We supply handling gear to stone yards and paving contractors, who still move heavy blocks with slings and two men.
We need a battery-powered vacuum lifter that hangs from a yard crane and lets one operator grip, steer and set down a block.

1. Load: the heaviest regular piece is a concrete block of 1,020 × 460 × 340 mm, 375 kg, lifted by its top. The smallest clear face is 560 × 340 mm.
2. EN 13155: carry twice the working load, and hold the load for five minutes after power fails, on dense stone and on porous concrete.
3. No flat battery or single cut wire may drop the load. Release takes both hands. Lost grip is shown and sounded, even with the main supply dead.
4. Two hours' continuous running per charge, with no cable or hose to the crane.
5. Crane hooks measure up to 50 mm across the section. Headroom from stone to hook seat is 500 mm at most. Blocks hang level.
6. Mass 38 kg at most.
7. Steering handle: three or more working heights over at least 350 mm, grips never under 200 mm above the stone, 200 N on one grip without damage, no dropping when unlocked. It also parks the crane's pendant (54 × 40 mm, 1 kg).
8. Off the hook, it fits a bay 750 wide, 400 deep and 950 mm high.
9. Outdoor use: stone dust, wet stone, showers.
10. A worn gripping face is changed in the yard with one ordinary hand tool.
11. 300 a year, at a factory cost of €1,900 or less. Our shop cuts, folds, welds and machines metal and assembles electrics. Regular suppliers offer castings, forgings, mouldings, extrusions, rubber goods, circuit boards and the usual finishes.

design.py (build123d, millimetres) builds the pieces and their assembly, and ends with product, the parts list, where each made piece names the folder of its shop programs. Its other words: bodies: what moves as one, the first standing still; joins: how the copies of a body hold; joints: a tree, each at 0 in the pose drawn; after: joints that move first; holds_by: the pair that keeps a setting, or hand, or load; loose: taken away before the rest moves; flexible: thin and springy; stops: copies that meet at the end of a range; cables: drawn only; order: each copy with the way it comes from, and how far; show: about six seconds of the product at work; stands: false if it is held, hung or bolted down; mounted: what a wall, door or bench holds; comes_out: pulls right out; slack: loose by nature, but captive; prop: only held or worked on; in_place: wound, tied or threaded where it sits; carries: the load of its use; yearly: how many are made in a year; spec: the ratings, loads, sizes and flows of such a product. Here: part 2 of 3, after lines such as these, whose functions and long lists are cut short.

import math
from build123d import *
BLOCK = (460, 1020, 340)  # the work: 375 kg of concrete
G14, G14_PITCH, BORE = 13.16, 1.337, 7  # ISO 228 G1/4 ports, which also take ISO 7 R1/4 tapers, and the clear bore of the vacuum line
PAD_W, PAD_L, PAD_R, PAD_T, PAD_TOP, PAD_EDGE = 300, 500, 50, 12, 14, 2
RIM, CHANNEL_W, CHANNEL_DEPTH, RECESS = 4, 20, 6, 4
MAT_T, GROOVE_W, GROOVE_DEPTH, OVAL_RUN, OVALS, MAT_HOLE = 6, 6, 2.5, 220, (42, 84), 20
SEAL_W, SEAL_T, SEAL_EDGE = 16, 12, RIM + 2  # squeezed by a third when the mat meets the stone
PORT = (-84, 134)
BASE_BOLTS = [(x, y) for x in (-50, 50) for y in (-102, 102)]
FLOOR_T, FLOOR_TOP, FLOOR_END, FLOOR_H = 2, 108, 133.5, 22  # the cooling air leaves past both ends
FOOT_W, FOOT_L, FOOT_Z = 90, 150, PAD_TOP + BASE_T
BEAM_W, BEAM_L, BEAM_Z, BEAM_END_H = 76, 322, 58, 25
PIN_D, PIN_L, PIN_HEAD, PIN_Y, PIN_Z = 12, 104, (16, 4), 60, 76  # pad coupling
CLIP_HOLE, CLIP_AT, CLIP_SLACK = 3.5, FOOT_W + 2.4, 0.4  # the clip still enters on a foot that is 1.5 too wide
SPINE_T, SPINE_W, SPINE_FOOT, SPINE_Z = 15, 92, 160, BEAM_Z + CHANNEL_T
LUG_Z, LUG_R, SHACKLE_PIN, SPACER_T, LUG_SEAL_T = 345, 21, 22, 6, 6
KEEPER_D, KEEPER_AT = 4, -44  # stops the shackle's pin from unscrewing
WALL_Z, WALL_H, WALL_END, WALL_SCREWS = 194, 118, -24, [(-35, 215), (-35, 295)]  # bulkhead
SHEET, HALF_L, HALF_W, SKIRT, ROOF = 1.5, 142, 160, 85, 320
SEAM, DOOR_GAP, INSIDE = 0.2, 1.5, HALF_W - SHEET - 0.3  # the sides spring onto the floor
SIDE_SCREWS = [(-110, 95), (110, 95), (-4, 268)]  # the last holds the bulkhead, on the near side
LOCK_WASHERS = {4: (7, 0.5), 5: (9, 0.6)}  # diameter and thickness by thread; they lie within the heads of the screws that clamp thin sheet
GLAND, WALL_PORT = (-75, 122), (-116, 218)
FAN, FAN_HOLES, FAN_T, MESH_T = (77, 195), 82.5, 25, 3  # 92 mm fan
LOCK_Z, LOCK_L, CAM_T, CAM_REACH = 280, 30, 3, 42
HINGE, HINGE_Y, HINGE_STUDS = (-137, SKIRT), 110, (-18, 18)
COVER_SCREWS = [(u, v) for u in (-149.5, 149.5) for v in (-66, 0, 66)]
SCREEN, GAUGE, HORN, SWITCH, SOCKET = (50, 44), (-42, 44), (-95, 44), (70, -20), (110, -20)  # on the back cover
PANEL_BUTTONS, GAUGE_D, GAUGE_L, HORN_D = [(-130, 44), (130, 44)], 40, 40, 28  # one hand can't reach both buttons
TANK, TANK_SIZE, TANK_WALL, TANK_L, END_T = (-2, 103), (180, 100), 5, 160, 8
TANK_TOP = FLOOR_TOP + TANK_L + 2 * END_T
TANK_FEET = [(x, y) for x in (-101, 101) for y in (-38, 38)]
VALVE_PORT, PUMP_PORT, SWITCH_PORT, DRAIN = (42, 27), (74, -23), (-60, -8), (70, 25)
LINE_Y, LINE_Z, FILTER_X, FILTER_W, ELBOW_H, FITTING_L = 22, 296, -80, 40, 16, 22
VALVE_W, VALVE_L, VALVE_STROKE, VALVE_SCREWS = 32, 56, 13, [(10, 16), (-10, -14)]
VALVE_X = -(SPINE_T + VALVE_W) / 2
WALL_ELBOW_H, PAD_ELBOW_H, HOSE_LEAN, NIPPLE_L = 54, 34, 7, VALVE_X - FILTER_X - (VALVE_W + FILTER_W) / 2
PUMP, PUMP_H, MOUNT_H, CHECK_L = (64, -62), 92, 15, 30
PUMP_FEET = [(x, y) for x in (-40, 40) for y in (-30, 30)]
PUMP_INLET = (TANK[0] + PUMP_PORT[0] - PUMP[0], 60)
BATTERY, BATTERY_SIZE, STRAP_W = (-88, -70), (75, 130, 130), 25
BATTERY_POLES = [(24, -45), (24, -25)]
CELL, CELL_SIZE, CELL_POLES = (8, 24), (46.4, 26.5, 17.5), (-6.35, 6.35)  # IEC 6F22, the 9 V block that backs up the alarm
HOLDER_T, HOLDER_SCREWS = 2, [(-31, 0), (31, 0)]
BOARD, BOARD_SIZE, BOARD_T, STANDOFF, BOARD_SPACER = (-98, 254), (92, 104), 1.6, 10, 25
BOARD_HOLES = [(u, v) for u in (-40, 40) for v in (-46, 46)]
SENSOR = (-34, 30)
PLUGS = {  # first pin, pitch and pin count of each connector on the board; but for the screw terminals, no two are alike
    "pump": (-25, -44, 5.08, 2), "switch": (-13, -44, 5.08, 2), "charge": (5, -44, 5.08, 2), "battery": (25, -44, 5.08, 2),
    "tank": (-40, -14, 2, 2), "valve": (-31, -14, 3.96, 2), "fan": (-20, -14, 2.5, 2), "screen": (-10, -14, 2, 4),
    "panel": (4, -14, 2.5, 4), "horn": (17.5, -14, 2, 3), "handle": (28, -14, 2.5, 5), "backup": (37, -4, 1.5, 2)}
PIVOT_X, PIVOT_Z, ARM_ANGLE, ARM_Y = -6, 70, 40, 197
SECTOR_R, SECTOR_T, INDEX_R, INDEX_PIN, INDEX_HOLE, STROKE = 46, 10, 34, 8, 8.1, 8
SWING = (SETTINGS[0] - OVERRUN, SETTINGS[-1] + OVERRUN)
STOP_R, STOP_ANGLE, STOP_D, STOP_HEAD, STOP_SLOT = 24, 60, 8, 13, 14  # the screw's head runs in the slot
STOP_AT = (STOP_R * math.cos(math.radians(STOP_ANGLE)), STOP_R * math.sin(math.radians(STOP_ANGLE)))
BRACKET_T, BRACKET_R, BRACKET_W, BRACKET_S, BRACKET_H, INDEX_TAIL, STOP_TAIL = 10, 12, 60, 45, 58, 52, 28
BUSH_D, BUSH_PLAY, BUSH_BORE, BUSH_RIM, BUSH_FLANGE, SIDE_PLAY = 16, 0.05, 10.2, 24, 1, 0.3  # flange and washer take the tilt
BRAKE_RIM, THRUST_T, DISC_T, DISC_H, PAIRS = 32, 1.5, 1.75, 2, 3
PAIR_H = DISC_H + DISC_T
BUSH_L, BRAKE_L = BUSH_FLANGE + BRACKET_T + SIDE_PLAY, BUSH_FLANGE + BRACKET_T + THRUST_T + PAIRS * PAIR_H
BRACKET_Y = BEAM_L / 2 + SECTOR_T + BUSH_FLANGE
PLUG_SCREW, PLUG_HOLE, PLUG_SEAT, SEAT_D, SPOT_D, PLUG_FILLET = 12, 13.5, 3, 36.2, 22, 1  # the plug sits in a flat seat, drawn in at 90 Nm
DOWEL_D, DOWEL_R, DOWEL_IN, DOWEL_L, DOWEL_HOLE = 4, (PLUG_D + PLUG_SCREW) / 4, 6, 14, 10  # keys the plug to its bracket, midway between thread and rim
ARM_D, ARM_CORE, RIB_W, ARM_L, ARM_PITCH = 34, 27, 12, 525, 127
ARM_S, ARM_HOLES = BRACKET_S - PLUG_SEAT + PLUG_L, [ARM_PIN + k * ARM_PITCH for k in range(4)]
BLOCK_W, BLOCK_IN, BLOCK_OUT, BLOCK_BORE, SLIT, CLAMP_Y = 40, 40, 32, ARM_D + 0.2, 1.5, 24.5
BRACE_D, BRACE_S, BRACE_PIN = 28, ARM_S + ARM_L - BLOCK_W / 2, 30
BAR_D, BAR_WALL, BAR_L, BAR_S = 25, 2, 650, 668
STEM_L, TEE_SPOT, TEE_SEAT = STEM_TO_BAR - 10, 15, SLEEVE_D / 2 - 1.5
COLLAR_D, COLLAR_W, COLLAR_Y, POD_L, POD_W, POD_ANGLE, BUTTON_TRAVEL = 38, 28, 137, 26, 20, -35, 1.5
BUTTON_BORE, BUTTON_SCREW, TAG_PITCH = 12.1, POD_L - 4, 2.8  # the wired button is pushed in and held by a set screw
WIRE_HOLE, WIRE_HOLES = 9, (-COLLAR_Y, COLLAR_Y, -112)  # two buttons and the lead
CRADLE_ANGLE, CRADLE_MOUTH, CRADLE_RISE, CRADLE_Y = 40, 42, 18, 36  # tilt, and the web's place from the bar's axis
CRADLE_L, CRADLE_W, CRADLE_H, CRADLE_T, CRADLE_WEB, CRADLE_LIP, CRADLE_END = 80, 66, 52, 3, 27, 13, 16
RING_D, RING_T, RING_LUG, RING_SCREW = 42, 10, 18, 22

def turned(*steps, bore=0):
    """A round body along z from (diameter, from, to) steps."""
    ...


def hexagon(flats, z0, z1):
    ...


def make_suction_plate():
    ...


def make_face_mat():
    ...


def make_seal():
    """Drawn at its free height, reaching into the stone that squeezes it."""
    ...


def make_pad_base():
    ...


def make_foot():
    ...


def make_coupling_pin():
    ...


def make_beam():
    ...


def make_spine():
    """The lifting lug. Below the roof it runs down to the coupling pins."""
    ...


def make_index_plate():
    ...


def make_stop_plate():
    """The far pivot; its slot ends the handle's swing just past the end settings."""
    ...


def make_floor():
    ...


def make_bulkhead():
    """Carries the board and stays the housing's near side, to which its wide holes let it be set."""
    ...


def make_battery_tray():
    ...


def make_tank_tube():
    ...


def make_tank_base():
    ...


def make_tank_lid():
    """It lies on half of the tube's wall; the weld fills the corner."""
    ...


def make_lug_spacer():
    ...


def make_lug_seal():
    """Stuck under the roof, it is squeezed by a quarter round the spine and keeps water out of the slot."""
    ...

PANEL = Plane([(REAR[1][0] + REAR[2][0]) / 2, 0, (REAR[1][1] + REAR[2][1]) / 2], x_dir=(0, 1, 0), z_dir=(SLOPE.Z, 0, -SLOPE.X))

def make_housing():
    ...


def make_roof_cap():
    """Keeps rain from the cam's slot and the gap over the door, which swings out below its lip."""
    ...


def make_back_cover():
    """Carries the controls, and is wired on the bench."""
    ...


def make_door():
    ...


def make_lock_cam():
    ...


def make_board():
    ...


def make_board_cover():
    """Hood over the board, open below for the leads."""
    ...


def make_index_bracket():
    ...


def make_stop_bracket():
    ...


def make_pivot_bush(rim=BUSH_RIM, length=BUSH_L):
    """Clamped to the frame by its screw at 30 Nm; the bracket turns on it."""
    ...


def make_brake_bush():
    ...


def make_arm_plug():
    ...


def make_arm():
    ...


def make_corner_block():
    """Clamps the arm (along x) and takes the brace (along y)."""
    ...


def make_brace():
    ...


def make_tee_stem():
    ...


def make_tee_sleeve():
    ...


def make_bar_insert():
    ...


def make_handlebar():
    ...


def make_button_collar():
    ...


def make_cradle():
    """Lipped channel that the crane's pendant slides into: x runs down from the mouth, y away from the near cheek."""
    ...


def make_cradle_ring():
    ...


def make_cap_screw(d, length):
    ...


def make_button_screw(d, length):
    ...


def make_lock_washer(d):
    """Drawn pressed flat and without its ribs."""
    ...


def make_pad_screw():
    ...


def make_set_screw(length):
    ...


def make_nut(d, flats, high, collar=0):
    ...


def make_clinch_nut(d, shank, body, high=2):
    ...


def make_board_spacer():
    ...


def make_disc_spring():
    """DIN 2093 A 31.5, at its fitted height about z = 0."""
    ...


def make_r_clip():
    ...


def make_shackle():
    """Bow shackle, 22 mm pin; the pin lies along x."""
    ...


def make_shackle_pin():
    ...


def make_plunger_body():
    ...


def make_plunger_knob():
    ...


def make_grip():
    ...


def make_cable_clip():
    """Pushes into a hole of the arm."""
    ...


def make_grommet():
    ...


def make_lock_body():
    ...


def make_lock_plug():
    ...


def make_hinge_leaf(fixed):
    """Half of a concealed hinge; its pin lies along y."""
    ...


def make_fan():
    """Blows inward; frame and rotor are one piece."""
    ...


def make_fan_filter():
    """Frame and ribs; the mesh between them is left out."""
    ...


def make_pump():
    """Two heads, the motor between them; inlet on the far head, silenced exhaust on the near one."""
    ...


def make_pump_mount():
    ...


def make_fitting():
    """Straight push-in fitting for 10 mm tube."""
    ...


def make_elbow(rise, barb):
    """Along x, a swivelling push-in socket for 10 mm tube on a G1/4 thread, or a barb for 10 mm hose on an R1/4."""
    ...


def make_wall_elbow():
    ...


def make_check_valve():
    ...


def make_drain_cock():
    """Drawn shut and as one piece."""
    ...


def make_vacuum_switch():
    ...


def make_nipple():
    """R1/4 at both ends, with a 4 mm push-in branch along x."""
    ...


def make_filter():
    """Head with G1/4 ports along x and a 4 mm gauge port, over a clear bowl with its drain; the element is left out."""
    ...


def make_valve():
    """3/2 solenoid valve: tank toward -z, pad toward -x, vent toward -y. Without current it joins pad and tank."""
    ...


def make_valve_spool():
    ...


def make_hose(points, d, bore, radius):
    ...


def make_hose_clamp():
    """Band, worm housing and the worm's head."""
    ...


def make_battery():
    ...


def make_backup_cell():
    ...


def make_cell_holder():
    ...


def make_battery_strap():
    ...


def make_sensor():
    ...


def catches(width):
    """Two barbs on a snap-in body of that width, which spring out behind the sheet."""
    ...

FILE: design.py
def make_screen():
    with BuildPart() as screen:
        with BuildSketch():
            RectangleRounded(100, 52, 4)
        extrude(amount=3)
        with Locations((0, 0, 3)):
            Box(80, 34, 1, mode=Mode.SUBTRACT)
        Box(90, 42, 12, align=(Align.CENTER, Align.CENTER, Align.MAX))
        add(catches(90))
        with Locations((0, -14, -14)), GridLocations(5, 0, 4, 1):
            Box(0.8, 0.8, 4)
    return screen.part

def make_gauge():
    """Dial with a tick for each 0.1 bar and a 4 mm push-in socket behind; the hand is fixed at 0.75 bar and the glass left out."""
    with BuildPart() as gauge:
        add(turned((GAUGE_D + 8, 0, 7), (GAUGE_D, -24, 0), (10, -GAUGE_L, 0)))
        add(turned((GAUGE_D, 3, 7), (4, -GAUGE_L, 8 - GAUGE_L), (2.5, -GAUGE_L, -20)), mode=Mode.SUBTRACT)
        with Locations((0, 0, 3)):
            with PolarLocations(16, 11, -45, 270, endpoint=True):
                Box(5, 0.8, 1, mode=Mode.SUBTRACT)
            with PolarLocations(5, 1, -45 + 0.75 * 270):
                Box(20, 1.2, 3)
    return gauge.part


def make_horn():
    with BuildPart() as horn:
        add(turned((HORN_D + 8, 0, 8), (HORN_D, -24, 0)))
        chamfer(horn.edges().sort_by(Axis.Z)[-1], 2)
        with Locations((0, 0, 8)), PolarLocations(8, 6):
            Hole(2, 5)
        with Locations((-5, 0, -27), (5, 0, -27)):
            Box(0.8, 6.3, 6)
    return horn.part


def make_rocker_switch():
    with BuildPart() as switch:
        Box(19, 12.7, 11, align=(Align.CENTER, Align.CENTER, Align.MAX))
        add(catches(19))
        Box(27, 19, 7, align=(Align.CENTER, Align.CENTER, Align.MIN))
        with Locations((0, 0, 7)):  # the rocker lies below its guard
            Box(23, 15, 10, mode=Mode.SUBTRACT)
        with BuildSketch(Plane.XZ):
            Polygon((-8, 2), (8, 2), (8, 5), (-8, 3), align=None)
        extrude(amount=5, both=True)
        with Locations((-3.5, 0, -14), (3.5, 0, -14)):
            Box(0.8, 4.8, 6)
    return switch.part


def make_button():
    """The shroud stands above the cap. Its tags are common, closed at rest, and open at rest."""
    with BuildPart() as button:
        add(turned((12, -12, 0), (19, 0, 5)))
        add(turned((10, -BUTTON_TRAVEL, 2), (16, 2, 5)), mode=Mode.SUBTRACT)
        with Locations((0, 0, -14)), GridLocations(0, TAG_PITCH, 1, 3):
            Box(2.8, 0.5, 4)
    return button.part


def make_gland():
    return turned((16, -8, 7), (21.2, 5.5, 20), (17, 20, 25)) + hexagon(19, 0, 3.5) - turned((7, -8, 25))


# ---- Places

HANDLE = Pos(PIVOT_X, 0, PIVOT_Z) * Rot(0, -ARM_ANGLE, 0)
SIDES = (-1, 1)  # near, far
ALONG_X, ALONG_Y, DOWN = Rot(0, 90, 0), Rot(-90, 0, 0), Rot(180, 0, 0)
ON_BAR = HANDLE * Pos(BAR_S, 0, 0) * Rot(0, ARM_ANGLE, 0) * Rot(90, 0, 0)  # x toward the operator, y up, z along the bar
ON_COLLARS = [ON_BAR * Pos(0, 0, -y) * Rot(0, 0, POD_ANGLE) for y in WIRE_HOLES]
ON_CRADLE = HANDLE * Pos(BAR_S, CRADLE_Y, 0) * Rot(0, ARM_ANGLE + CRADLE_ANGLE, 0)
ON_RING = ON_CRADLE * Pos(0, 2 * CRADLE_T + RING_T, 0) * Rot(90, 0, 0)
ON_BOARD = Plane((SPINE_T / 2 + SHEET - STANDOFF, *BOARD), x_dir=(0, -1, 0), z_dir=(-1, 0, 0)).location
ON_DOOR = Plane.YZ.offset(-HALF_L).location  # z points inward
ON_PUMP = Pos(*PUMP, FLOOR_TOP + MOUNT_H)
ON_BATTERY = Pos(*BATTERY, FLOOR_TOP + SHEET)
ON_TANK, ON_LID = Pos(*TANK, FLOOR_TOP), Pos(*TANK, TANK_TOP)
ON_FILTER = Pos(FILTER_X, LINE_Y, LINE_Z)
ON_NIPPLE = ON_FILTER * Pos(FILTER_W / 2, 0, 0) * ALONG_X
ON_VALVE = Pos(VALVE_X, LINE_Y, LINE_Z) * Rot(90, 0, 0)
ON_COVER = PANEL.location * Pos(0, 0, SHEET)
ON_BOX = ON_BOARD * Pos(0, 0, BOARD_T + BOARD_SPACER + SHEET)
ON_HOLDER = ON_BOX * Pos(*CELL)
ON_CELL = ON_HOLDER * Pos(0, 0, HOLDER_T + CELL_SIZE[2] / 2)
ON_GLAND = Plane.XZ.offset(HALF_W).location * Pos(*GLAND)
ON_WALL_PORT = Pos(WALL_PORT[0], HALF_W, WALL_PORT[1]) * ALONG_Y * Rot(0, 0, 90 - HOSE_LEAN)
HOSE_DROP = (WALL_PORT[0] + (WALL_PORT[1] - PAD_TOP - PAD_ELBOW_H) * math.tan(math.radians(HOSE_LEAN)), HALF_W + WALL_ELBOW_H)
ON_PAD_PORT = Pos(*PORT, PAD_TOP) * Rot(0, 0, math.degrees(math.atan2(HOSE_DROP[1] - PORT[1], HOSE_DROP[0] - PORT[0])))
ON_PUMP_INLET = ON_PUMP * Pos(*PUMP_INLET, PUMP_H)
ON_FITTINGS = [ON_VALVE * Pos(0, 0, -VALVE_L / 2) * DOWN, ON_PUMP_INLET * Pos(0, 0, CHECK_L)]
ON_BUTTONS = [at * Pos(POD_L, 0, 0) * ALONG_X for at in ON_COLLARS[:2]] + [ON_COVER * Pos(*at) for at in PANEL_BUTTONS]


def outward(side):
    """Turns z away from the middle plane."""
    return Rot(-90 * side, 0, 0)


def on_bracket(side):
    return HANDLE * Pos(0, side * BRACKET_Y, 0) * Rot(90 - 90 * side, 0, 0)


def on_arm(side, s):
    return HANDLE * Pos(s, side * ARM_Y, 0)


def on_block(side):
    return on_arm(side, BRACE_S) * Rot(0, 0, 90 - 90 * side)


def point(place, *xyz):
    return (place * Pos(*xyz)).position


RISER_Y, ARCH = HALF_W - 10 - ELBOW_H, TANK_TOP + ELBOW_H
LINK_END, PUMP_END, BRANCH = point(ON_LID, *VALVE_PORT, ELBOW_H), point(ON_LID, *PUMP_PORT, ELBOW_H), point(ON_NIPPLE, 12, 0, NIPPLE_L / 2)
SENSOR_AT = point(ON_BOARD, *SENSOR, BOARD_T + 3.5)
HOSES = {
    "pad": ([point(ON_PAD_PORT, 12, 0, PAD_ELBOW_H), (*HOSE_DROP, PAD_TOP + PAD_ELBOW_H), point(ON_WALL_PORT, 14, 0, WALL_ELBOW_H)], 16, 10, 38),
    "filter": ([(WALL_PORT[0], RISER_Y, WALL_PORT[1] + 8), (WALL_PORT[0], RISER_Y, LINE_Z), point(ON_FILTER, -FILTER_W / 2 - ELBOW_H, 8, 0)], 10, BORE, 28),
    "link": ([point(ON_FITTINGS[0], 0, 0, 10), point(ON_FITTINGS[0], 0, 0, 30), (VALVE_X, LINK_END.Y, ARCH), LINK_END - (8, 0, 0)], 10, BORE, 28),
    "pump": ([point(ON_FITTINGS[1], 0, 0, 10), (PUMP_END.X, PUMP[1] + PUMP_INLET[1], ARCH), PUMP_END - (0, 8, 0)], 10, BORE, 28),
    "sensor": ([point(ON_FILTER, 0, 2 - FILTER_W / 2, 0), (FILTER_X, SENSOR_AT.Y, LINE_Z), (-45, SENSOR_AT.Y, SENSOR_AT.Z), SENSOR_AT], 4, 2.5, 15),
    "gauge": ([BRANCH, (BRANCH.X, LINE_Y, 240), (-20, 8, 240), (30, 8, 238), *[point(ON_COVER, *GAUGE, z - GAUGE_L) for z in (-35, 8)]], 4, 2.5, 15)}

if __name__ == "__main__":
    plug, arm, block, stem, sleeve = make_arm_plug(), make_arm(), make_corner_block(), make_tee_stem(), make_tee_sleeve()
    elbow, button, cap, m4_nut = make_elbow(ELBOW_H, False), make_button(), turned((9.9, 0, 4)), make_nut(4, 7, 3.2, 1.8)
    fan_holes = [ON_DOOR * Pos(*FAN) * at for at in GridLocations(FAN_HOLES, FAN_HOLES, 2, 2)]
    side_holes = [Pos(x, 0, z) * outward(side) for side in SIDES for x, z in SIDE_SCREWS][:-1]
    wall_holes = [Pos(SPINE_T / 2 + SHEET, *at) * ALONG_X for at in WALL_SCREWS]
    mounts = [Pos(*unit, FLOOR_TOP) * Pos(*at) for unit, feet in ((PUMP, PUMP_FEET), (TANK, TANK_FEET)) for at in feet]
    holder_holes = [ON_HOLDER * Pos(*at, HOLDER_T) for at in HOLDER_SCREWS]
    hinges = [Pos(HINGE[0], side * HINGE_Y, HINGE[1]) for side in SIDES]
    pivots = [Pos(PIVOT_X, side * (BEAM_L / 2 + SECTOR_T), PIVOT_Z) * outward(side) for side in SIDES]
    assembly = Compound(children=[
        Pos(0, 0, PAD_TOP) * make_suction_plate(),  # Suction plate-1
        Location() * make_face_mat(),  # Face mat-1
        Pos(0, 0, PAD_TOP - PAD_T + CHANNEL_DEPTH - SEAL_T) * make_seal(),  # Seal-1
        Pos(0, 0, PAD_TOP) * make_pad_base(),  # Pad base-1
        Pos(0, 0, FOOT_Z) * make_foot(),  # Foot-1
        *[Pos(*at, MAT_T + 0.04) * DOWN * make_pad_screw() for at in BASE_BOLTS],  # Pad screw
        *[Pos(*at, FOOT_Z) * turned((16, 0, 1.6), bore=8.4) for at in BASE_BOLTS],  # Pad washer
        *[Pos(*at, FOOT_Z + 1.6) * make_nut(8, 13, 6.8, 2.4) for at in BASE_BOLTS],  # Pad nut
        *[Pos(-FOOT_W / 2, side * PIN_Y, PIN_Z) * ALONG_X * make_coupling_pin() for side in SIDES],  # Coupling pin
        *[Pos(CLIP_AT - CLIP_SLACK - FOOT_W / 2, side * PIN_Y, PIN_Z) * Rot(0, -90, 0) * make_r_clip() for side in SIDES],  # R-clip
        Pos(0, 0, BEAM_Z) * make_beam(),  # Beam-1
        Pos(0, 0, SPINE_Z) * make_spine(),  # Spine-1
        Pos(PIVOT_X, -BEAM_L / 2, PIVOT_Z) * Rot(90, 0, 0) * make_index_plate(),  # Index plate-1
        Pos(PIVOT_X, BEAM_L / 2 + SECTOR_T, PIVOT_Z) * Rot(90, 0, 0) * make_stop_plate(),  # Stop plate-1
        Pos(0, 0, FLOOR_TOP) * make_floor(),  # Floor-1
        Pos(*BATTERY, FLOOR_TOP) * make_battery_tray(),  # Battery tray-1
        ON_TANK * make_tank_base(),  # Tank base-1
        ON_TANK * Pos(0, 0, END_T) * make_tank_tube(),  # Tank tube-1
        ON_LID * Pos(0, 0, -END_T) * make_tank_lid(),  # Tank lid-1
        *[ON_TANK * Pos(*at, END_T) * make_button_screw(5, 16) for at in TANK_FEET],  # Tank screw
        ON_TANK * Pos(*DRAIN) * DOWN * make_drain_cock(),  # Drain cock-1
        ON_LID * Pos(*SWITCH_PORT) * make_vacuum_switch(),  # Vacuum switch-1
        Pos(SPINE_T / 2 + SHEET, 0, WALL_Z) * make_bulkhead(),  # Bulkhead-1
        *[at * make_lock_washer(5) for at in wall_holes],  # Bulkhead lock washer

        *[at * Pos(0, 0, LOCK_WASHERS[5][1]) * make_button_screw(5, 10) for at in wall_holes],  # Bulkhead screw
        *[at * Pos(0, 0, INSIDE - (SHEET if at.position.Z > WALL_Z else FLOOR_T)) * DOWN * make_clinch_nut(4, 5.4, 7.9) for at in side_holes],  # Side nut
        *[at * Pos(0, 0, HALF_W) * make_lock_washer(4) for at in side_holes],  # Side lock washer
        *[at * Pos(0, 0, HALF_W + LOCK_WASHERS[4][1]) * make_button_screw(4, 8) for at in side_holes],  # Side screw
        Location() * make_housing(),  # Housing-1
        Location() * make_roof_cap(),  # Roof cap-1

        Pos(0, 0, ROOF - SHEET - LUG_SEAL_T) * make_lug_seal(),  # Lug seal-1
        PANEL.location * make_back_cover(),  # Back cover-1
        *[PANEL.location * Pos(*at, -SHEET) * DOWN * make_clinch_nut(4, 5.4, 7.9) for at in COVER_SCREWS],  # Cover nut
        *[ON_COVER * Pos(*at) * make_lock_washer(4) for at in COVER_SCREWS],  # Cover lock washer
        *[ON_COVER * Pos(*at, LOCK_WASHERS[4][1]) * make_button_screw(4, 8) for at in COVER_SCREWS],  # Cover screw
        Location() * make_door(),  # Door-1
        *[at * make_hinge_leaf(True) for at in hinges],  # Hinge
        *[at * make_hinge_leaf(False) for at in hinges],  # Hinge leaf
        *[at * Pos(3.5 + FLOOR_T, y, SIDE_SCREWS[0][1] - HINGE[1]) * ALONG_X * m4_nut for at in hinges for y in HINGE_STUDS],  # Hinge nut
        ON_DOOR * Pos(0, LOCK_Z) * make_lock_body(),  # Lock-1
        ON_DOOR * Pos(0, LOCK_Z) * make_lock_plug(),  # Lock plug-1
        ON_DOOR * Pos(0, LOCK_Z, SHEET) * make_nut(22, 27, 4),  # Lock nut-1
        ON_DOOR * Pos(0, LOCK_Z, LOCK_L) * make_lock_cam(),  # Lock cam-1
        ON_DOOR * Pos(0, LOCK_Z, LOCK_L + CAM_T) * make_button_screw(5, 10),  # Cam screw-1
        ON_DOOR * Pos(*FAN, SHEET) * make_fan_filter(),  # Dust mesh-1
        ON_DOOR * Pos(*FAN, SHEET + MESH_T) * make_fan(),  # Fan-1
        *[at * DOWN * make_button_screw(4, 40) for at in fan_holes],  # Fan screw
        *[at * Pos(0, 0, SHEET + MESH_T + FAN_T) * m4_nut for at in fan_holes],  # Fan nut
        *[Pos(x, 0, LUG_Z) * ALONG_X * make_lug_spacer() for x in (-SPINE_T / 2 - 2 * SPACER_T, -SPINE_T / 2 - SPACER_T, SPINE_T / 2, SPINE_T / 2 + SPACER_T)],  # Lug spacer
        Pos(0, 0, LUG_Z) * make_shackle(),  # Shackle-1
        Pos(0, 0, LUG_Z) * ALONG_X * make_shackle_pin(),  # Shackle pin-1
        Pos(KEEPER_AT, 0, LUG_Z) * ALONG_Y * turned((KEEPER_D, -14, 14), bore=2.4),  # Keeper pin-1
        ON_PAD_PORT * make_elbow(PAD_ELBOW_H, True),  # Pad elbow-1
        ON_WALL_PORT * make_wall_elbow(),  # Wall elbow-1
        ON_WALL_PORT * Pos(0, 0, -SHEET) * DOWN * make_nut(20, 24, 5),  # Wall nut-1
        Location() * make_hose(*HOSES["pad"]),  # Pad hose-1
        *[at * ALONG_X * make_hose_clamp() for at in (ON_PAD_PORT * Pos(18, 0, PAD_ELBOW_H), ON_WALL_PORT * Pos(20, 0, WALL_ELBOW_H))],  # Hose clamp
        ON_WALL_PORT * Pos(0, 0, -10) * Rot(0, 0, HOSE_LEAN) * Rot(0, 180, 0) * elbow,  # Elbow-1
        ON_FILTER * Plane((-FILTER_W / 2, 0, 0), x_dir=(0, 1, 0), z_dir=(-1, 0, 0)).location * elbow,  # Elbow-2
        ON_LID * Pos(*VALVE_PORT) * Rot(0, 0, 180) * elbow,  # Elbow-3
        ON_LID * Pos(*PUMP_PORT) * Rot(0, 0, -90) * elbow,  # Elbow-4
        *[at * make_fitting() for at in ON_FITTINGS],  # Fitting
        Location() * make_hose(*HOSES["filter"]),  # Filter tube-1
        Location() * make_hose(*HOSES["link"]),  # Link tube-1
        Location() * make_hose(*HOSES["pump"]),  # Pump tube-1
        Location() * make_hose(*HOSES["sensor"]),  # Sensor tube-1
        Location() * make_hose(*HOSES["gauge"]),  # Gauge tube-1
        ON_FILTER * make_filter(),  # Filter-1
        ON_NIPPLE * make_nipple(),  # Nipple-1
        ON_VALVE * make_valve(),  # Valve-1
        ON_VALVE * make_valve_spool(),  # Valve spool-1
        *[ON_VALVE * Pos(VALVE_W / 2 + SPINE_T, *at) * ALONG_X * make_cap_screw(4, 25) for at in VALVE_SCREWS],  # Valve screw
        ON_PUMP_INLET * make_check_valve(),  # Check valve-1
        ON_PUMP * make_pump(),  # Pump-1
        *[ON_PUMP * Pos(*at, -MOUNT_H) * make_pump_mount() for at in PUMP_FEET],  # Pump mount
        *[at * Pos(0, 0, -FLOOR_T) * DOWN * make_clinch_nut(5, 6.4, 8.7) for at in mounts],  # Mount nut
        *[ON_PUMP * Pos(*at, 3) * make_button_screw(5, 8) for at in PUMP_FEET],  # Pump screw
        ON_BATTERY * make_battery(),  # Battery-1
        Pos(*BATTERY, FLOOR_TOP - FLOOR_T) * make_battery_strap(),  # Battery strap-1
        ON_BOARD * make_board(),  # Board-1
        ON_BOARD * Pos(*SENSOR, BOARD_T) * make_sensor(),  # Vacuum sensor-1
        *[ON_BOARD * Pos(*at, -STANDOFF) * turned((4.2, 0, STANDOFF), bore=3) for at in BOARD_HOLES],  # Standoff
        *[ON_BOARD * Pos(*at, BOARD_T) * make_board_spacer() for at in BOARD_HOLES],  # Board spacer
        ON_BOX * make_board_cover(),  # Board cover-1
        *[at * make_button_screw(3, 6) for at in [ON_BOX * Pos(*at) for at in BOARD_HOLES] + holder_holes],  # Board screw
        *[at * Pos(0, 0, -HOLDER_T - SHEET) * DOWN * make_clinch_nut(3, 4.2, 6.3, 1.5) for at in holder_holes],  # Holder nut
        ON_HOLDER * make_cell_holder(),  # Cell holder-1
        ON_CELL * make_backup_cell(),  # Backup cell-1
        ON_COVER * Pos(*SCREEN) * make_screen(),  # Screen-1
        ON_COVER * Pos(*GAUGE) * make_gauge(),  # Vacuum gauge-1
        ON_COVER * Pos(*GAUGE, -SHEET) * DOWN * make_nut(GAUGE_D, 46, 5),  # Gauge nut-1
        ON_COVER * Pos(*HORN) * make_horn(),  # Horn-1
        ON_COVER * Pos(*HORN, -SHEET) * DOWN * make_nut(HORN_D, 32, 5),  # Horn nut-1
        ON_COVER * Pos(*SWITCH) * make_rocker_switch(),  # Power switch-1
        ON_COVER * Pos(*SOCKET) * (turned((6.5, -13, 0), (8, -8, 0), (10, 0, 2)) - turned((5.6, -7, 2))),  # Charging socket-1
        ON_COVER * Pos(*SOCKET, -SHEET) * DOWN * make_nut(8, 13, 4),  # Socket nut-1
        ON_COVER * Pos(*SOCKET) * turned((5.8, -3, 2), (13, 2, 4), (6, 4, 9)),  # Socket cap-1
        *[at * button for at in ON_BUTTONS[:2]],  # Button
        *[at * cap for at in ON_BUTTONS[:2]],  # Button cap
        *[at * button for at in ON_BUTTONS[2:]],  # Panel button
        *[at * cap for at in ON_BUTTONS[2:]],  # Panel cap
        *[at * Pos(0, 0, -SHEET) * DOWN * make_nut(12, 18, 6) for at in ON_BUTTONS[2:]],  # Button nut
        ON_GLAND * make_gland(),  # Gland-1
        ON_GLAND * Pos(0, 0, -SHEET) * DOWN * make_nut(16, 24, 8),  # Gland nut-1
        on_bracket(-1) * make_index_bracket(),  # Index bracket-1
        on_bracket(1) * make_stop_bracket(),  # Stop bracket-1
        pivots[0] * make_pivot_bush(),  # Pivot bush-1
        pivots[1] * make_brake_bush(),  # Brake bush-1
        pivots[1] * Pos(0, 0, BUSH_FLANGE + BRACKET_T) * turned((BRAKE_RIM, 0, THRUST_T), bore=16.2),  # Friction washer-1
        *[pivots[1] * Pos(0, 0, BRAKE_L - (PAIRS - k - 0.5) * PAIR_H + side * DISC_T / 2) * Rot(180 * k, 0, 0) * make_disc_spring() for k in range(PAIRS) for side in SIDES],  # Disc spring
        *[at * Pos(0, 0, z) * turned((25, 0, 4), bore=10.5) for at, z in zip(pivots, (BUSH_L, BRAKE_L))],  # Pivot washer
        pivots[0] * Pos(0, 0, BUSH_L + 4) * make_cap_screw(10, 25),  # Pivot screw-1
        pivots[1] * Pos(0, 0, BRAKE_L + 4) * make_cap_screw(10, 40),  # Brake screw-1
        on_bracket(-1) * Pos(-INDEX_R, BRACKET_T) * ALONG_Y * make_plunger_body(),  # Plunger-1
        on_bracket(-1) * Pos(-INDEX_R, BRACKET_T) * ALONG_Y * make_plunger_knob(),  # Plunger knob-1
        on_bracket(-1) * Pos(-INDEX_R, BRACKET_T) * ALONG_Y * make_nut(16, 24, 8),  # Plunger nut-1
        on_bracket(1) * Pos(STOP_AT[0], 0, STOP_AT[1]) * outward(-1) * make_cap_screw(STOP_D, BRACKET_T),  # Stop screw-1
        *[on_bracket(side) * Pos(BRACKET_S - PLUG_SEAT - DOWEL_IN, ARM_Y - BRACKET_Y + DOWEL_R) * ALONG_X * turned((DOWEL_D, 0, DOWEL_L), bore=2.4) for side in SIDES],  # Plug dowel
        *[on_arm(side, BRACKET_S - BRACKET_T) * Rot(0, -90, 0) * make_button_screw(PLUG_SCREW, 25) for side in SIDES],  # Plug screw
        *[on_arm(side, ARM_S) * Rot(90 - 90 * side, 0, 0) * ALONG_X * plug for side in SIDES],  # Arm plug
        *[on_arm(side, ARM_S) * ALONG_X * arm for side in SIDES],  # Arm
        *[on_arm(side, ARM_S + s) * turned((5, -16, 16), bore=3.2) for side in SIDES for s in ARM_HOLES[::3]],  # Arm pin
        *[on_arm(-1, ARM_S + s) * Pos(0, 0, -ARM_D / 2) * DOWN * Rot(0, 0, -90) * make_cable_clip() for s in ARM_HOLES[1:3]],  # Cable clip
        *[on_block(side) * block for side in SIDES],  # Corner block
        *[on_block(side) * Pos(0, CLAMP_Y, 6 - BLOCK_W / 2) * DOWN * make_cap_screw(5, 30) for side in SIDES],  # Clamp screw
        *[on_block(side) * Pos(0, -BRACE_PIN) * turned((6, -20, 20), bore=3.8) for side in SIDES],  # Brace pin
        HANDLE * Pos(BRACE_S, 0, 0) * ALONG_Y * make_brace(),  # Brace-1
        *[on_arm(side, ARM_S + ARM_L) * Rot(0, -90, 0) * stem for side in SIDES],  # Tee stem
        *[on_arm(side, BAR_S) * outward(side) * sleeve for side in SIDES],  # Tee sleeve
        *[on_arm(side, BAR_S + TEE_SEAT) * ALONG_X * make_button_screw(8, 45) for side in SIDES],  # Tee screw
        HANDLE * Pos(BAR_S, 0, 0) * Rot(90, 0, 0) * make_handlebar(),  # Handlebar-1
        *[on_arm(side, BAR_S) * outward(side) * make_bar_insert() for side in SIDES],  # Bar insert
        *[HANDLE * Pos(BAR_S, side * BAR_L / 2, 0) * outward(side) * make_grip() for side in SIDES],  # Grip
        *[at * make_button_collar() for at in ON_COLLARS[:2]],  # Button collar
        *[at * Pos(-BAR_D / 2 - 6, 0, 0) * Rot(0, -90, 0) * make_set_screw(6) for at in ON_COLLARS[:2]],  # Collar screw
        *[at * Pos(BUTTON_SCREW, -POD_W / 2, 0) * outward(-1) * make_set_screw(4) for at in ON_COLLARS[:2]],  # Button screw
        ON_COLLARS[2] * Pos(BAR_D / 2, 0, 0) * ALONG_X * make_grommet(),  # Grommet-1
        ON_CRADLE * Pos(-CRADLE_MOUTH, 0, CRADLE_RISE) * make_cradle(),  # Cradle-1
        ON_RING * make_cradle_ring(),  # Cradle ring-1
        ON_RING * Pos(RING_SCREW, -RING_LUG / 2, RING_T / 2) * Rot(90, 0, 0) * make_cap_screw(4, 16),  # Ring screw-1
        Pos(0, 0, -BLOCK[2] / 2) * Box(*BLOCK),  # Concrete block-1
    ]).move(Pos(0, 0, BLOCK[2]))


# ---- The product

def spot(place, *xyz):
    """A point of a piece, above the block's underside."""
    return list(point(place, *xyz) + (0, 0, BLOCK[2]))


def way(place, *xyz):
    return list(point(place, *xyz) - place.position)


def copies(name, count):
    return [f"{name}-{k + 1}" for k in range(count)]


def made(material, finish, *names):
    return {name: {"folder": name.lower().replace(" ", "_"), "material": material, "finish": finish} for name in names}


def thread(male, d, pitch, start, end):
    return {"male": male, "d": d, "pitch": pitch, "from": list(start), "to": list(end)}


def put(names, direction, travel=60):
    return {"put": [names] if isinstance(names, str) else names, "from": list(direction), "travel": travel}


def pin_of(plug, k):
    """Place of a connector's pin on the board."""
    u, v, pitch, _ = PLUGS[plug]
    return ON_BOARD * Pos(u + k * pitch, v, BOARD_T)

def leads(plug, ends, route, d=1.6, body="frame", first=0, loop=()):
    """One core from each pin of a connector, out under the board's cover and side by side along the route and the loop that moves with the body, to its terminal."""
    u, _, pitch, _ = PLUGS[plug]
    return [{"d": d, "finish": ("red plastic", "black plastic", "blue plastic", "white plastic", "grey plastic")[k], "through": [
        *[["frame", spot(pin_of(plug, k), 0, 0, z)] for z in (3, 15)],
        *[["frame", spot(ON_BOARD, 0.7 * (u + k * pitch), -BOARD_SIZE[1] / 2 - v, 17)] for v in (-3, 10)],
        *[[on, spot(WORLD, x + k * d, y + k * d, z + k * d)] for on, run in (("frame", route), (body, loop)) for x, y, z in run], [body, end]]} for k, end in enumerate(ends, first)]


def tag(button, k, z=-15):
    """A button's tag: 0 common, 1 closed at rest, 2 open at rest."""
    return spot(ON_BUTTONS[button], 0, (k - 1) * TAG_PITCH, z)


WORLD, UP, UNDER, FAR, NEAR, AHEAD, BEHIND = Location(), (0, 0, 1), (0, 0, -1), (0, 1, 0), (0, -1, 0), (-1, 0, 0), (1, 0, 0)
OUT, ACROSS, FACING = way(HANDLE, 1, 0, 0), way(HANDLE, 0, 0, 1), list(PANEL.z_dir)
IN, BELOW, BACKING = [-v for v in OUT], [-v for v in ACROSS], [-v for v in FACING]
ORANGE, SILVER, STEEL, ALLOY = "#f58200 paint", "aluminium", "mild steel S235", "aluminium 6061-T6"
G14_MALE = thread(True, G14, G14_PITCH, (0, 0, 0), (0, 0, -8))

HINGE_UNIT, LOCK_UNIT = "concealed weld-on hinge 60 mm with M4 studs and a 90 degree stop", "quarter-turn cam lock M22 x 30"
VALVE_UNIT, PLUNGER_UNIT = "pressure-balanced 3/2 solenoid vacuum valve G1/4, normally open, sintered vent, 24 V 10 W", "spring index plunger M16 x 1.5, pin 8 mm, 8 to 25 N"
BUTTON_UNIT, PANEL_UNIT = [f"shrouded momentary push button IP65, {barrel}, changeover contact, 24 V 2 A" for barrel in ("plain 12 mm barrel for grips", "M12 x 0.75 for panels")]
KNEE = [(2, -92, 182), (20, -90, 186), (26, -88, 228)]  # the harness passes under the bulkhead and rises over the pump
LEAD_END, POD = ON_COLLARS[2], way(ON_COLLARS[2], 1, 0, 0)

product = {
    "name": "Battery vacuum block lifter with guide handle, 380 kg",
    "yearly": 300,
    "pieces": {
        **made(STEEL, ORANGE, "Pad base", "Foot", "Beam", "Spine", "Index plate", "Stop plate", "Floor", "Index bracket", "Stop bracket"),
        **made("steel DC01", ORANGE, "Housing", "Roof cap", "Door", "Back cover", "Bulkhead", "Battery tray", "Board cover"), **made("aluminium 5052-H32", ORANGE, "Cradle", "Cradle ring"), **made(ALLOY, ORANGE, "Button collar"),
        **made(ALLOY, SILVER, "Suction plate", "Corner block", "Tee stem", "Tee sleeve", "Bar insert"), **made("aluminium 6063-T6", SILVER, "Arm", "Brace", "Handlebar", "Tank tube"),
        **made("aluminium 5052-H32", SILVER, "Tank base", "Tank lid"),
        **made(STEEL, "zinc steel", "Lug spacer", "Lock cam"), **made("steel C45", "zinc steel", "Coupling pin", "Arm plug"), **made("phosphor bronze", "bronze", "Pivot bush", "Brake bush"),
        **made("rubber EPDM", "black rubber", "Face mat"), **made("foam", "black rubber", "Seal", "Lug seal"), **made("FR4", "green plastic", "Board"),
        **{name: {"bought": size, "finish": "zinc steel"} for name, size in {
            "Pad screw": "ISO10642 M8x30", "Pad washer": "ISO7089 M8", "Pad nut": "ISO7040 M8", "Bulkhead screw": "ISO7380 M5x10", "Side nut": "CLINCH M4",
            "Side screw": "ISO7380 M4x8", "Hinge nut": "ISO10511 M4", "Cam screw": "ISO7380 M5x10", "Fan screw": "ISO7380 M4x40", "Fan nut": "ISO10511 M4",
            "Mount nut": "CLINCH M5", "Pump screw": "ISO7380 M5x8", "Standoff": "STANDOFF M3x10", "Board screw": "ISO7045 M3x6", "Stop screw": "ISO4762 M8x10",
            "Cover nut": "CLINCH M4", "Cover screw": "ISO7380 M4x8", "Tank screw": "ISO7380 M5x16", "Valve screw": "ISO4762 M4x25", "Holder nut": "CLINCH M3",
            "Socket nut": "ISO4035 M8x1", "Button nut": "ISO4035 M12x0.75", "Gland nut": "ISO4035 M16x1.5", "Plunger nut": "ISO4035 M16x1.5",
            "Pivot screw": "ISO4762 M10x25", "Brake screw": "ISO4762 M10x40", "Clamp screw": "ISO4762 M5x30",
            "Tee screw": "ISO7380 M8x45", "Collar screw": "ISO4026 M4x6", "Button screw": "ISO4026 M4x4", "Ring screw": "ISO4762 M4x16"}.items()},
        "Gland": {"bought": "GLAND M16", "finish": "chrome"}, "Charging socket": {"bought": "JACK 5.5x2.1"},
        "Socket cap": {"bought": "dust plug for a 5.5 mm socket", "finish": "black rubber", "material": "rubber"},
        "Power switch": {"bought": "snap-in rocker switch with a guard, 24 V 16 A", "finish": "black plastic", "material": "PA6"},
        "Disc spring": {"bought": "disc spring DIN 2093 A 31.5 x 16.3 x 1.75, free height 2.45", "finish": "blackened steel", "material": "spring steel"},
        "Friction washer": {"bought": "bronze thrust washer 16 x 32 x 1.5", "finish": "bronze", "material": "phosphor bronze"},
        "R-clip": {"bought": "R-clip 2.5 mm", "finish": "zinc steel", "material": "spring steel", "flexible": True},
        "Keeper pin": {"bought": "spring pin ISO 8752 4 x 28", "finish": "zinc steel", "material": "spring steel"},
        "Plug screw": {"bought": "button head screw ISO 7380 M12 x 25, class 10.9", "finish": "zinc steel", "material": "alloy steel 42CrMo4", "threads": [thread(True, PLUG_SCREW, 1.75, (0, 0, 0), (0, 0, -25))]},
        "Pivot washer": {"bought": "heavy washer DIN 7349 10.5 x 25 x 4", "finish": "zinc steel", "material": STEEL},
        **{name: {"bought": f"ribbed lock washer for M{d}, {LOCK_WASHERS[d][0]} x {LOCK_WASHERS[d][1]}", "finish": "zinc steel", "material": "spring steel"}
           for name, d in {"Bulkhead lock washer": 5, "Side lock washer": 4, "Cover lock washer": 4}.items()},
        "Plug dowel": {"bought": "spring pin ISO 8752 4 x 14", "finish": "blackened steel", "material": "spring steel"},
        "Arm pin": {"bought": "spring pin ISO 8752 5 x 32", "finish": "blackened steel", "material": "spring steel"},
        "Brace pin": {"bought": "spring pin ISO 8752 6 x 40", "finish": "blackened steel", "material": "spring steel"},
        "Shackle": {"bought": "large bow shackle 19 mm, pin 22 mm, WLL 2 t", "finish": "zinc steel", "material": "steel C45", "threads": [thread(False, 20, 2.5, (-20, 0, 0), (-40, 0, 0))]},
        "Shackle pin": {"bought": "screw pin 22 mm of the bow shackle, cross-drilled", "finish": "zinc steel", "material": "alloy steel 42CrMo4", "threads": [thread(True, 20, 2.5, (0, 0, -20), (0, 0, -58))]},
        "Hinge": {"bought": HINGE_UNIT, "finish": "zinc steel", "material": STEEL, "threads": [thread(True, 4, 0.7, (3.5, y, 10), (12.5, y, 10)) for y in HINGE_STUDS]},
        "Hinge leaf": {"bought": HINGE_UNIT, "finish": ORANGE, "material": STEEL},
        "Lock": {"bought": LOCK_UNIT, "finish": "chrome", "material": "zinc", "threads": [thread(True, 22, 1.5, (0, 0, 0), (0, 0, 24))]},
        "Lock plug": {"bought": LOCK_UNIT, "finish": "chrome", "material": "zinc", "threads": [thread(False, 5, 0.8, (0, 0, LOCK_L + CAM_T), (0, 0, LOCK_L - 12))]},
        "Lock nut": {"bought": "panel nut M22 x 1.5", "finish": "zinc steel", "material": STEEL, "threads": [thread(False, 22, 1.5, (0, 0, 0), (0, 0, 4))]},
        "Fan": {"bought": "fan 92 x 92 x 25, 24 V 2 W", "finish": "black plastic", "material": "PBT-GF30", "grams": 95},
        "Dust mesh": {"bought": "dust mesh 92 x 92 in a frame", "finish": "black plastic", "material": "ABS"},
        "Pump": {"bought": "diaphragm vacuum pump 70 L/min, motor 24 V 4.5 A 108 W", "finish": SILVER, "material": "aluminium A380", "grams": 2400, "threads": [thread(False, G14, G14_PITCH, (*PUMP_INLET, PUMP_H), (*PUMP_INLET, PUMP_H - 9))]},
        "Pump mount": {"bought": "rubber mount 20 x 15, M5 male and female", "finish": "black rubber", "material": "rubber NR", "threads": [thread(True, 5, 0.8, (0, 0, 0), (0, 0, -6)), thread(False, 5, 0.8, (0, 0, MOUNT_H), (0, 0, MOUNT_H - 7))]},
        "Valve": {"bought": VALVE_UNIT, "finish": "black plastic", "material": ALLOY, "grams": 280, "threads": [
            thread(False, G14, G14_PITCH, (0, 0, -VALVE_L / 2), (0, 0, 9 - VALVE_L / 2)), thread(False, G14, G14_PITCH, (-VALVE_W / 2, 0, 0), (-7, 0, 0)),
            *[thread(False, 4, 0.7, (VALVE_W / 2, *at), (4, *at)) for at in VALVE_SCREWS]]},
        "Valve spool": {"bought": VALVE_UNIT, "finish": "steel", "material": "stainless steel 304"},
        "Check valve": {"bought": "check valve G1/4 with a sealing ring", "finish": "brass", "material": "brass C360", "threads": [G14_MALE, thread(False, G14, G14_PITCH, (0, 0, CHECK_L), (0, 0, CHECK_L - 9))]},
        "Drain cock": {"bought": "drain cock G1/4 with a sealing ring", "finish": "nickel", "material": "brass CW617N", "threads": [G14_MALE]},
        "Vacuum switch": {"bought": "vacuum switch G1/4 with a sealing ring, opens at 72 kPa, closes at 67 kPa, 24 V 0.5 A", "finish": "nickel", "material": "brass C360", "grams": 45, "threads": [G14_MALE]},
        "Vacuum gauge": {"bought": "mechanical panel vacuum gauge 40 mm, 0 to -1 bar", "finish": "steel", "material": "stainless steel 304", "grams": 80, "threads": [thread(True, GAUGE_D, 1.5, (0, 0, 0), (0, 0, -12))]},
        "Gauge nut": {"bought": "panel nut M40 x 1.5", "finish": "black plastic", "material": "PA6", "threads": [thread(False, GAUGE_D, 1.5, (0, 0, 0), (0, 0, 5))]},
        "Horn": {"bought": "panel piezo sounder, 105 dB at 1 m, 6 to 30 V, 24 V 0.6 W", "finish": "black plastic", "material": "PA6", "grams": 30, "threads": [thread(True, HORN_D, 1.5, (0, 0, 0), (0, 0, -12))]},
        "Horn nut": {"bought": "panel nut M28 x 1.5", "finish": "black plastic", "material": "PA6", "threads": [thread(False, HORN_D, 1.5, (0, 0, 0), (0, 0, 5))]},
        # nothing may shut the line between the pad and its sensor and gauge: a full bowl spills over into the tank, which has a drain
        "Filter": {"bought": "vacuum water trap G1/4, always open, with a 70 mL clear bowl, drain and 40 micron element", "finish": "clear", "material": "PC", "grams": 120,
                   "threads": [thread(False, G14, G14_PITCH, (FILTER_W / 2 * side, 0, 0), (10 * side, 0, 0)) for side in SIDES]},
        "Nipple": {"bought": "tee nipple R1/4 with a push-in branch for 4 mm tube", "finish": "brass", "material": "brass C360", "threads": [G14_MALE, thread(True, G14, G14_PITCH, (0, 0, NIPPLE_L), (0, 0, NIPPLE_L + 8))]},
        "Elbow": {"bought": "push-in swivel elbow G1/4 with a sealing ring, for 10 mm tube", "finish": "nickel", "material": "brass CW617N", "threads": [G14_MALE]},
        "Fitting": {"bought": "straight push-in fitting G1/4 with a sealing ring, for 10 mm tube", "finish": "nickel", "material": "brass CW617N", "threads": [G14_MALE]},
        "Pad elbow": {"bought": "hose barb elbow R1/4 for 10 mm hose", "finish": "brass", "material": "brass CW617N", "threads": [G14_MALE]},
        "Wall elbow": {"bought": "bulkhead elbow M20 x 1.5, G1/4 to 10 mm hose barb", "finish": "nickel", "material": "brass CW617N", "threads": [thread(True, 20, 1.5, (0, 0, 0), (0, 0, -10)), thread(False, G14, G14_PITCH, (0, 0, -10), (0, 0, -1))]},
        "Wall nut": {"bought": "panel nut M20 x 1.5", "finish": "brass", "material": "brass C360", "threads": [thread(False, 20, 1.5, (0, 0, 0), (0, 0, 5))]},
        "Pad hose": {"bought": "reinforced vacuum hose 16 x 10", "finish": "clear", "material": "TPU"},
        "Hose clamp": {"bought": "worm-drive hose clamp 12 to 20 mm", "finish": "steel", "material": "stainless steel 304"},
        **{name: {"bought": "polyurethane tube 10 x 7", "finish": "blue plastic", "material": "TPU", "flexible": True} for name in ("Filter tube", "Link tube", "Pump tube")},
        **{name: {"bought": "polyurethane tube 4 x 2.5", "finish": "blue plastic", "material": "TPU", "flexible": True} for name in ("Sensor tube", "Gauge tube")},
        "Vacuum sensor": {"bought": "vacuum sensor XGZP6859D, 0 to -100 kPa", "finish": "black plastic", "material": "PPS-GF40"},
        "Battery": {"bought": "lithium battery 24 V 12 Ah with protection board and thermistor", "finish": "black plastic", "material": "ABS", "grams": 2200},
        "Backup cell": {"bought": "9 V lithium block 6F22, not rechargeable, with a snap lead", "finish": "black plastic", "material": "ABS", "grams": 37},
        "Cell holder": {"bought": "clip holder for a 9 V block", "finish": "black plastic", "material": "PA6"},
        "Board spacer": {"bought": "hexagon spacer M3 x 25, male and female", "finish": "nickel", "material": "brass C360",
                         "threads": [thread(True, 3, 0.5, (0, 0, 0), (0, 0, -6)), thread(False, 3, 0.5, (0, 0, BOARD_SPACER), (0, 0, BOARD_SPACER - 8))]},
        "Battery strap": {"bought": "webbing strap 25 mm with a clip buckle", "finish": "black plastic", "material": "fabric"},
        "Screen": {"bought": "snap-in display module with a red and green LED backlight, 5 V 0.2 W", "finish": "black plastic", "material": "ABS", "grams": 60},
        "Button": {"bought": BUTTON_UNIT, "finish": "black paint", "material": ALLOY},
        "Button cap": {"bought": BUTTON_UNIT, "finish": "black plastic", "material": "PA6"},
        "Panel button": {"bought": PANEL_UNIT, "finish": "black paint", "material": ALLOY, "threads": [thread(True, 12, 0.75, (0, 0, 0), (0, 0, -12))]},
        "Panel cap": {"bought": PANEL_UNIT, "finish": "black plastic", "material": "PA6"},
        "Plunger": {"bought": PLUNGER_UNIT, "finish": "zinc steel", "material": "steel C45", "threads": [thread(True, 16, 1.5, (0, 0, 9), (0, 0, -BRACKET_T))]},
        "Plunger knob": {"bought": PLUNGER_UNIT, "finish": "#1890e0 plastic", "material": "steel C45", "grams": 35},
        "Grip": {"bought": "rubber grip for 25 mm tube", "finish": "black rubber", "material": "rubber"},
        "Grommet": {"bought": "rubber grommet 9 x 7", "finish": "black rubber", "material": "rubber"},
        "Cable clip": {"bought": "push-in cable clip for 7 mm cable", "finish": "black plastic", "material": "PA6"},
        "Concrete block": {"bought": "concrete block", "finish": "#c9c8c6 paint", "material": "concrete", "grams": 375000, "prop": True}},
    "bodies": {
        "frame": ["Beam-1"],
        "handle": [c for name in ("Plug screw", "Plug dowel", "Bar insert", "Arm plug", "Arm", "Cable clip", "Corner block", "Clamp screw", "Brace pin", "Tee stem", "Tee sleeve", "Tee screw", "Grip", "Button collar", "Collar screw", "Button screw", "Button") for c in copies(name, 2)]
        + copies("Arm pin", 4) + ["Index bracket-1", "Stop bracket-1", "Brace-1", "Handlebar-1", "Cradle-1", "Cradle ring-1", "Ring screw-1", "Grommet-1", "Plunger-1", "Plunger nut-1", "Stop screw-1"],
        "plunger": ["Plunger knob-1"],
        "door": ["Door-1", "Lock-1", "Lock nut-1", "Dust mesh-1", "Fan-1", *copies("Hinge leaf", 2), *copies("Fan screw", 4), *copies("Fan nut", 4)],
        "lock": ["Lock plug-1", "Lock cam-1", "Cam screw-1"],
        "valve": ["Valve spool-1"], "cap": ["Socket cap-1"],
        **{name: [cap] for name, cap in zip(("grip", "release", "panel grip", "panel release"), copies("Button cap", 2) + copies("Panel cap", 2))},
        "shackle": ["Shackle-1", "Shackle pin-1", "Keeper pin-1"], "block": ["Concrete block-1"]},
    "joins": [
        ["Face mat-1", "Suction plate-1", "glue"], ["Seal-1", "Suction plate-1", "glue"],
        *[[c, "Suction plate-1", "glue"] for c in copies("Pad screw", 4)],  # their heads lie inside the seal, and are bedded in sealant
        ["Lug seal-1", "Housing-1", "glue"],
        # the taper threads are turned until the part points the right way, and thread sealant sets them there
        ["Pad elbow-1", "Suction plate-1", "glue"], ["Nipple-1", "Filter-1", "glue"], ["Nipple-1", "Valve-1", "glue"],
        # epoxy takes up the spigots' play, and sets each insert while a drift lines up its hole
        *[[f"{plug}-{k}", f"Arm-{k}", "glue"] for plug in ("Arm plug", "Tee stem") for k in (1, 2)], *[[c, "Handlebar-1", "glue"] for c in copies("Bar insert", 2)],
        # thread-locking compound on what turns or shakes
        *[[f"{screw}-{k}", f"{into}-{k}", "glue"] for screw, into, count in (("Plug screw", "Arm plug", 2), ("Tee screw", "Tee stem", 2), ("Pump screw", "Pump mount", 4), ("Cam screw", "Lock plug", 1))
          for k in range(1, count + 1)],
        ["Pivot screw-1", "Index plate-1", "glue"], ["Brake screw-1", "Stop plate-1", "glue"], ["Stop screw-1", "Stop bracket-1", "glue"],
        # MIG welds, those of the floor clear of the foot; the tank is TIG welded, the tray and the hinge leaves are spot welded
        ["Foot-1", "Pad base-1", "weld"], ["Cradle ring-1", "Cradle-1", "weld"],
        *[[c, "Beam-1", "weld"] for c in ("Spine-1", "Index plate-1", "Stop plate-1", "Floor-1")],
        ["Roof cap-1", "Housing-1", "weld"], ["Battery tray-1", "Floor-1", "weld"], *[[c, "Door-1", "weld"] for c in copies("Hinge leaf", 2)],
        ["Tank tube-1", "Tank base-1", "weld"], ["Tank tube-1", "Tank lid-1", "weld"],
        *[[f"R-clip-{k}", f"Coupling pin-{k}", "snap"] for k in (1, 2)],
        *[[f"Side nut-{k}", "Floor-1" if k % 3 else "Bulkhead-1", "press"] for k in range(1, 6)], *[[c, "Housing-1", "press"] for c in copies("Cover nut", 6)],
        *[[c, "Floor-1", "press"] for c in copies("Mount nut", 8)], *[[c, "Bulkhead-1", "press"] for c in copies("Standoff", 4)],
        ["Vacuum sensor-1", "Board-1", "solder"], ["Screen-1", "Back cover-1", "snap"], ["Power switch-1", "Back cover-1", "snap"],
        *[[c, "Board cover-1", "press"] for c in copies("Holder nut", 2)], ["Backup cell-1", "Cell holder-1", "snap"],
        ["Battery strap-1", "Battery-1", "clamp"],  # it is buckled tight round battery and floor
        *[[c, "Pad hose-1", "clamp"] for c in copies("Hose clamp", 2)],
        # collets hold the tubes in the push-in fittings, and the hose is stretched over barbs that are drawn plain
        *[[tube, end, "press"] for tube, ends in {"Pad hose-1": ("Pad elbow-1", "Wall elbow-1"), "Filter tube-1": ("Elbow-1", "Elbow-2"), "Link tube-1": ("Fitting-1", "Elbow-3"),
                                                  "Pump tube-1": ("Fitting-2", "Elbow-4"), "Sensor tube-1": ("Filter-1", "Vacuum sensor-1"), "Gauge tube-1": ("Nipple-1", "Vacuum gauge-1")}.items() for end in ends],
        # the spring pins are drawn as fitted; free, they are 0.4 to 0.7 larger
        *[[f"Arm pin-{k}", f"Arm-{(k + 1) // 2}", "press"] for k in range(1, 5)], *[[f"Brace pin-{k}", f"Corner block-{k}", "press"] for k in (1, 2)],
        *[[f"Plug dowel-{k}", f"Arm plug-{k}", "press"] for k in (1, 2)], ["Keeper pin-1", "Shackle pin-1", "press"],
        *[[c, "Arm-1", "snap"] for c in copies("Cable clip", 2)], ["Grommet-1", "Handlebar-1", "snap"],
        *[[f"Corner block-{k}", f"Arm-{k}", "clamp"] for k in (1, 2)], *[[c, "Handlebar-1", "press"] for c in copies("Grip", 2)], ["Cradle ring-1", "Handlebar-1", "clamp"]],
    "joints": [
        {"name": "handle", "type": "hinge", "on": "frame", "moves": "handle", "at": spot(HANDLE, 0, 0, 0), "axis": NEAR, "range": list(SWING),
         "after": {"plunger": STROKE}, "holds_by": ["Plunger knob-1", "Index plate-1"]},
        {"name": "plunger", "type": "slide", "on": "handle", "moves": "plunger", "at": spot(on_bracket(-1), -INDEX_R, 0, 0), "axis": NEAR, "range": [0, STROKE]},
        # the lock keeps the door shut, and it lies on its hinges' stops when open
        {"name": "door", "type": "hinge", "on": "frame", "moves": "door", "at": spot(WORLD, HINGE[0], 0, HINGE[1]), "axis": NEAR, "range": [0, 90], "after": {"lock": 90}, "holds_by": "hand"},
        {"name": "lock", "type": "hinge", "on": "door", "moves": "lock", "at": spot(ON_DOOR, 0, LOCK_Z, 0), "axis": BEHIND, "range": [0, 90], "holds_by": ["Lock plug-1", "Lock-1"]},
        {"name": "valve", "type": "slide", "on": "frame", "moves": "valve", "at": spot(ON_VALVE, 0, 0, 6), "axis": FAR, "range": [0, VALVE_STROKE]},
        *[{"name": name, "type": "slide", "on": on, "moves": name, "at": spot(at, 0, 0, 0), "axis": way(at, 0, 0, -1), "range": [0, BUTTON_TRAVEL]}
          for name, on, at in zip(("grip", "release", "panel grip", "panel release"), ("handle", "handle", "frame", "frame"), ON_BUTTONS)],
        {"name": "cap", "type": "slide", "on": "frame", "moves": "cap", "at": spot(ON_COVER, *SOCKET, 0), "axis": FACING, "range": [0, 20], "loose": True},
        {"name": "shackle", "type": "hinge", "on": "frame", "moves": "shackle", "at": spot(WORLD, 0, 0, LUG_Z), "axis": BEHIND, "slack": True},
        # the crane's lift, seen from the lifter; what holds the block is the vacuum inside the seal
        {"name": "block", "type": "slide", "on": "frame", "moves": "block", "at": spot(WORLD, 0, 0, 0), "axis": UNDER, "range": [0, 120], "comes_out": True, "holds_by": ["Seal-1", "Concrete block-1"]}],
    "stops": [{"joint": "handle", "at": end, "between": ["Stop screw-1", "Stop plate-1"]} for end in SWING],
    "cables": [
        *leads("battery", [spot(ON_BATTERY, *at, BATTERY_SIZE[2] + 7) for at in BATTERY_POLES], [(-38, -116, 190), (-42, -112, 248)], 2.6),
        *leads("backup", [spot(ON_CELL, -CELL_SIZE[0] / 2 - 2, v, 0) for v in CELL_POLES], [(-34, -100, 190), (-35, -78, 255)], 1.1),
        *leads("pump", [spot(ON_PUMP, -12, y, 69) for y in (-8, 8)], [(0, -76, 182), (30, -68, 192)], 2.6),
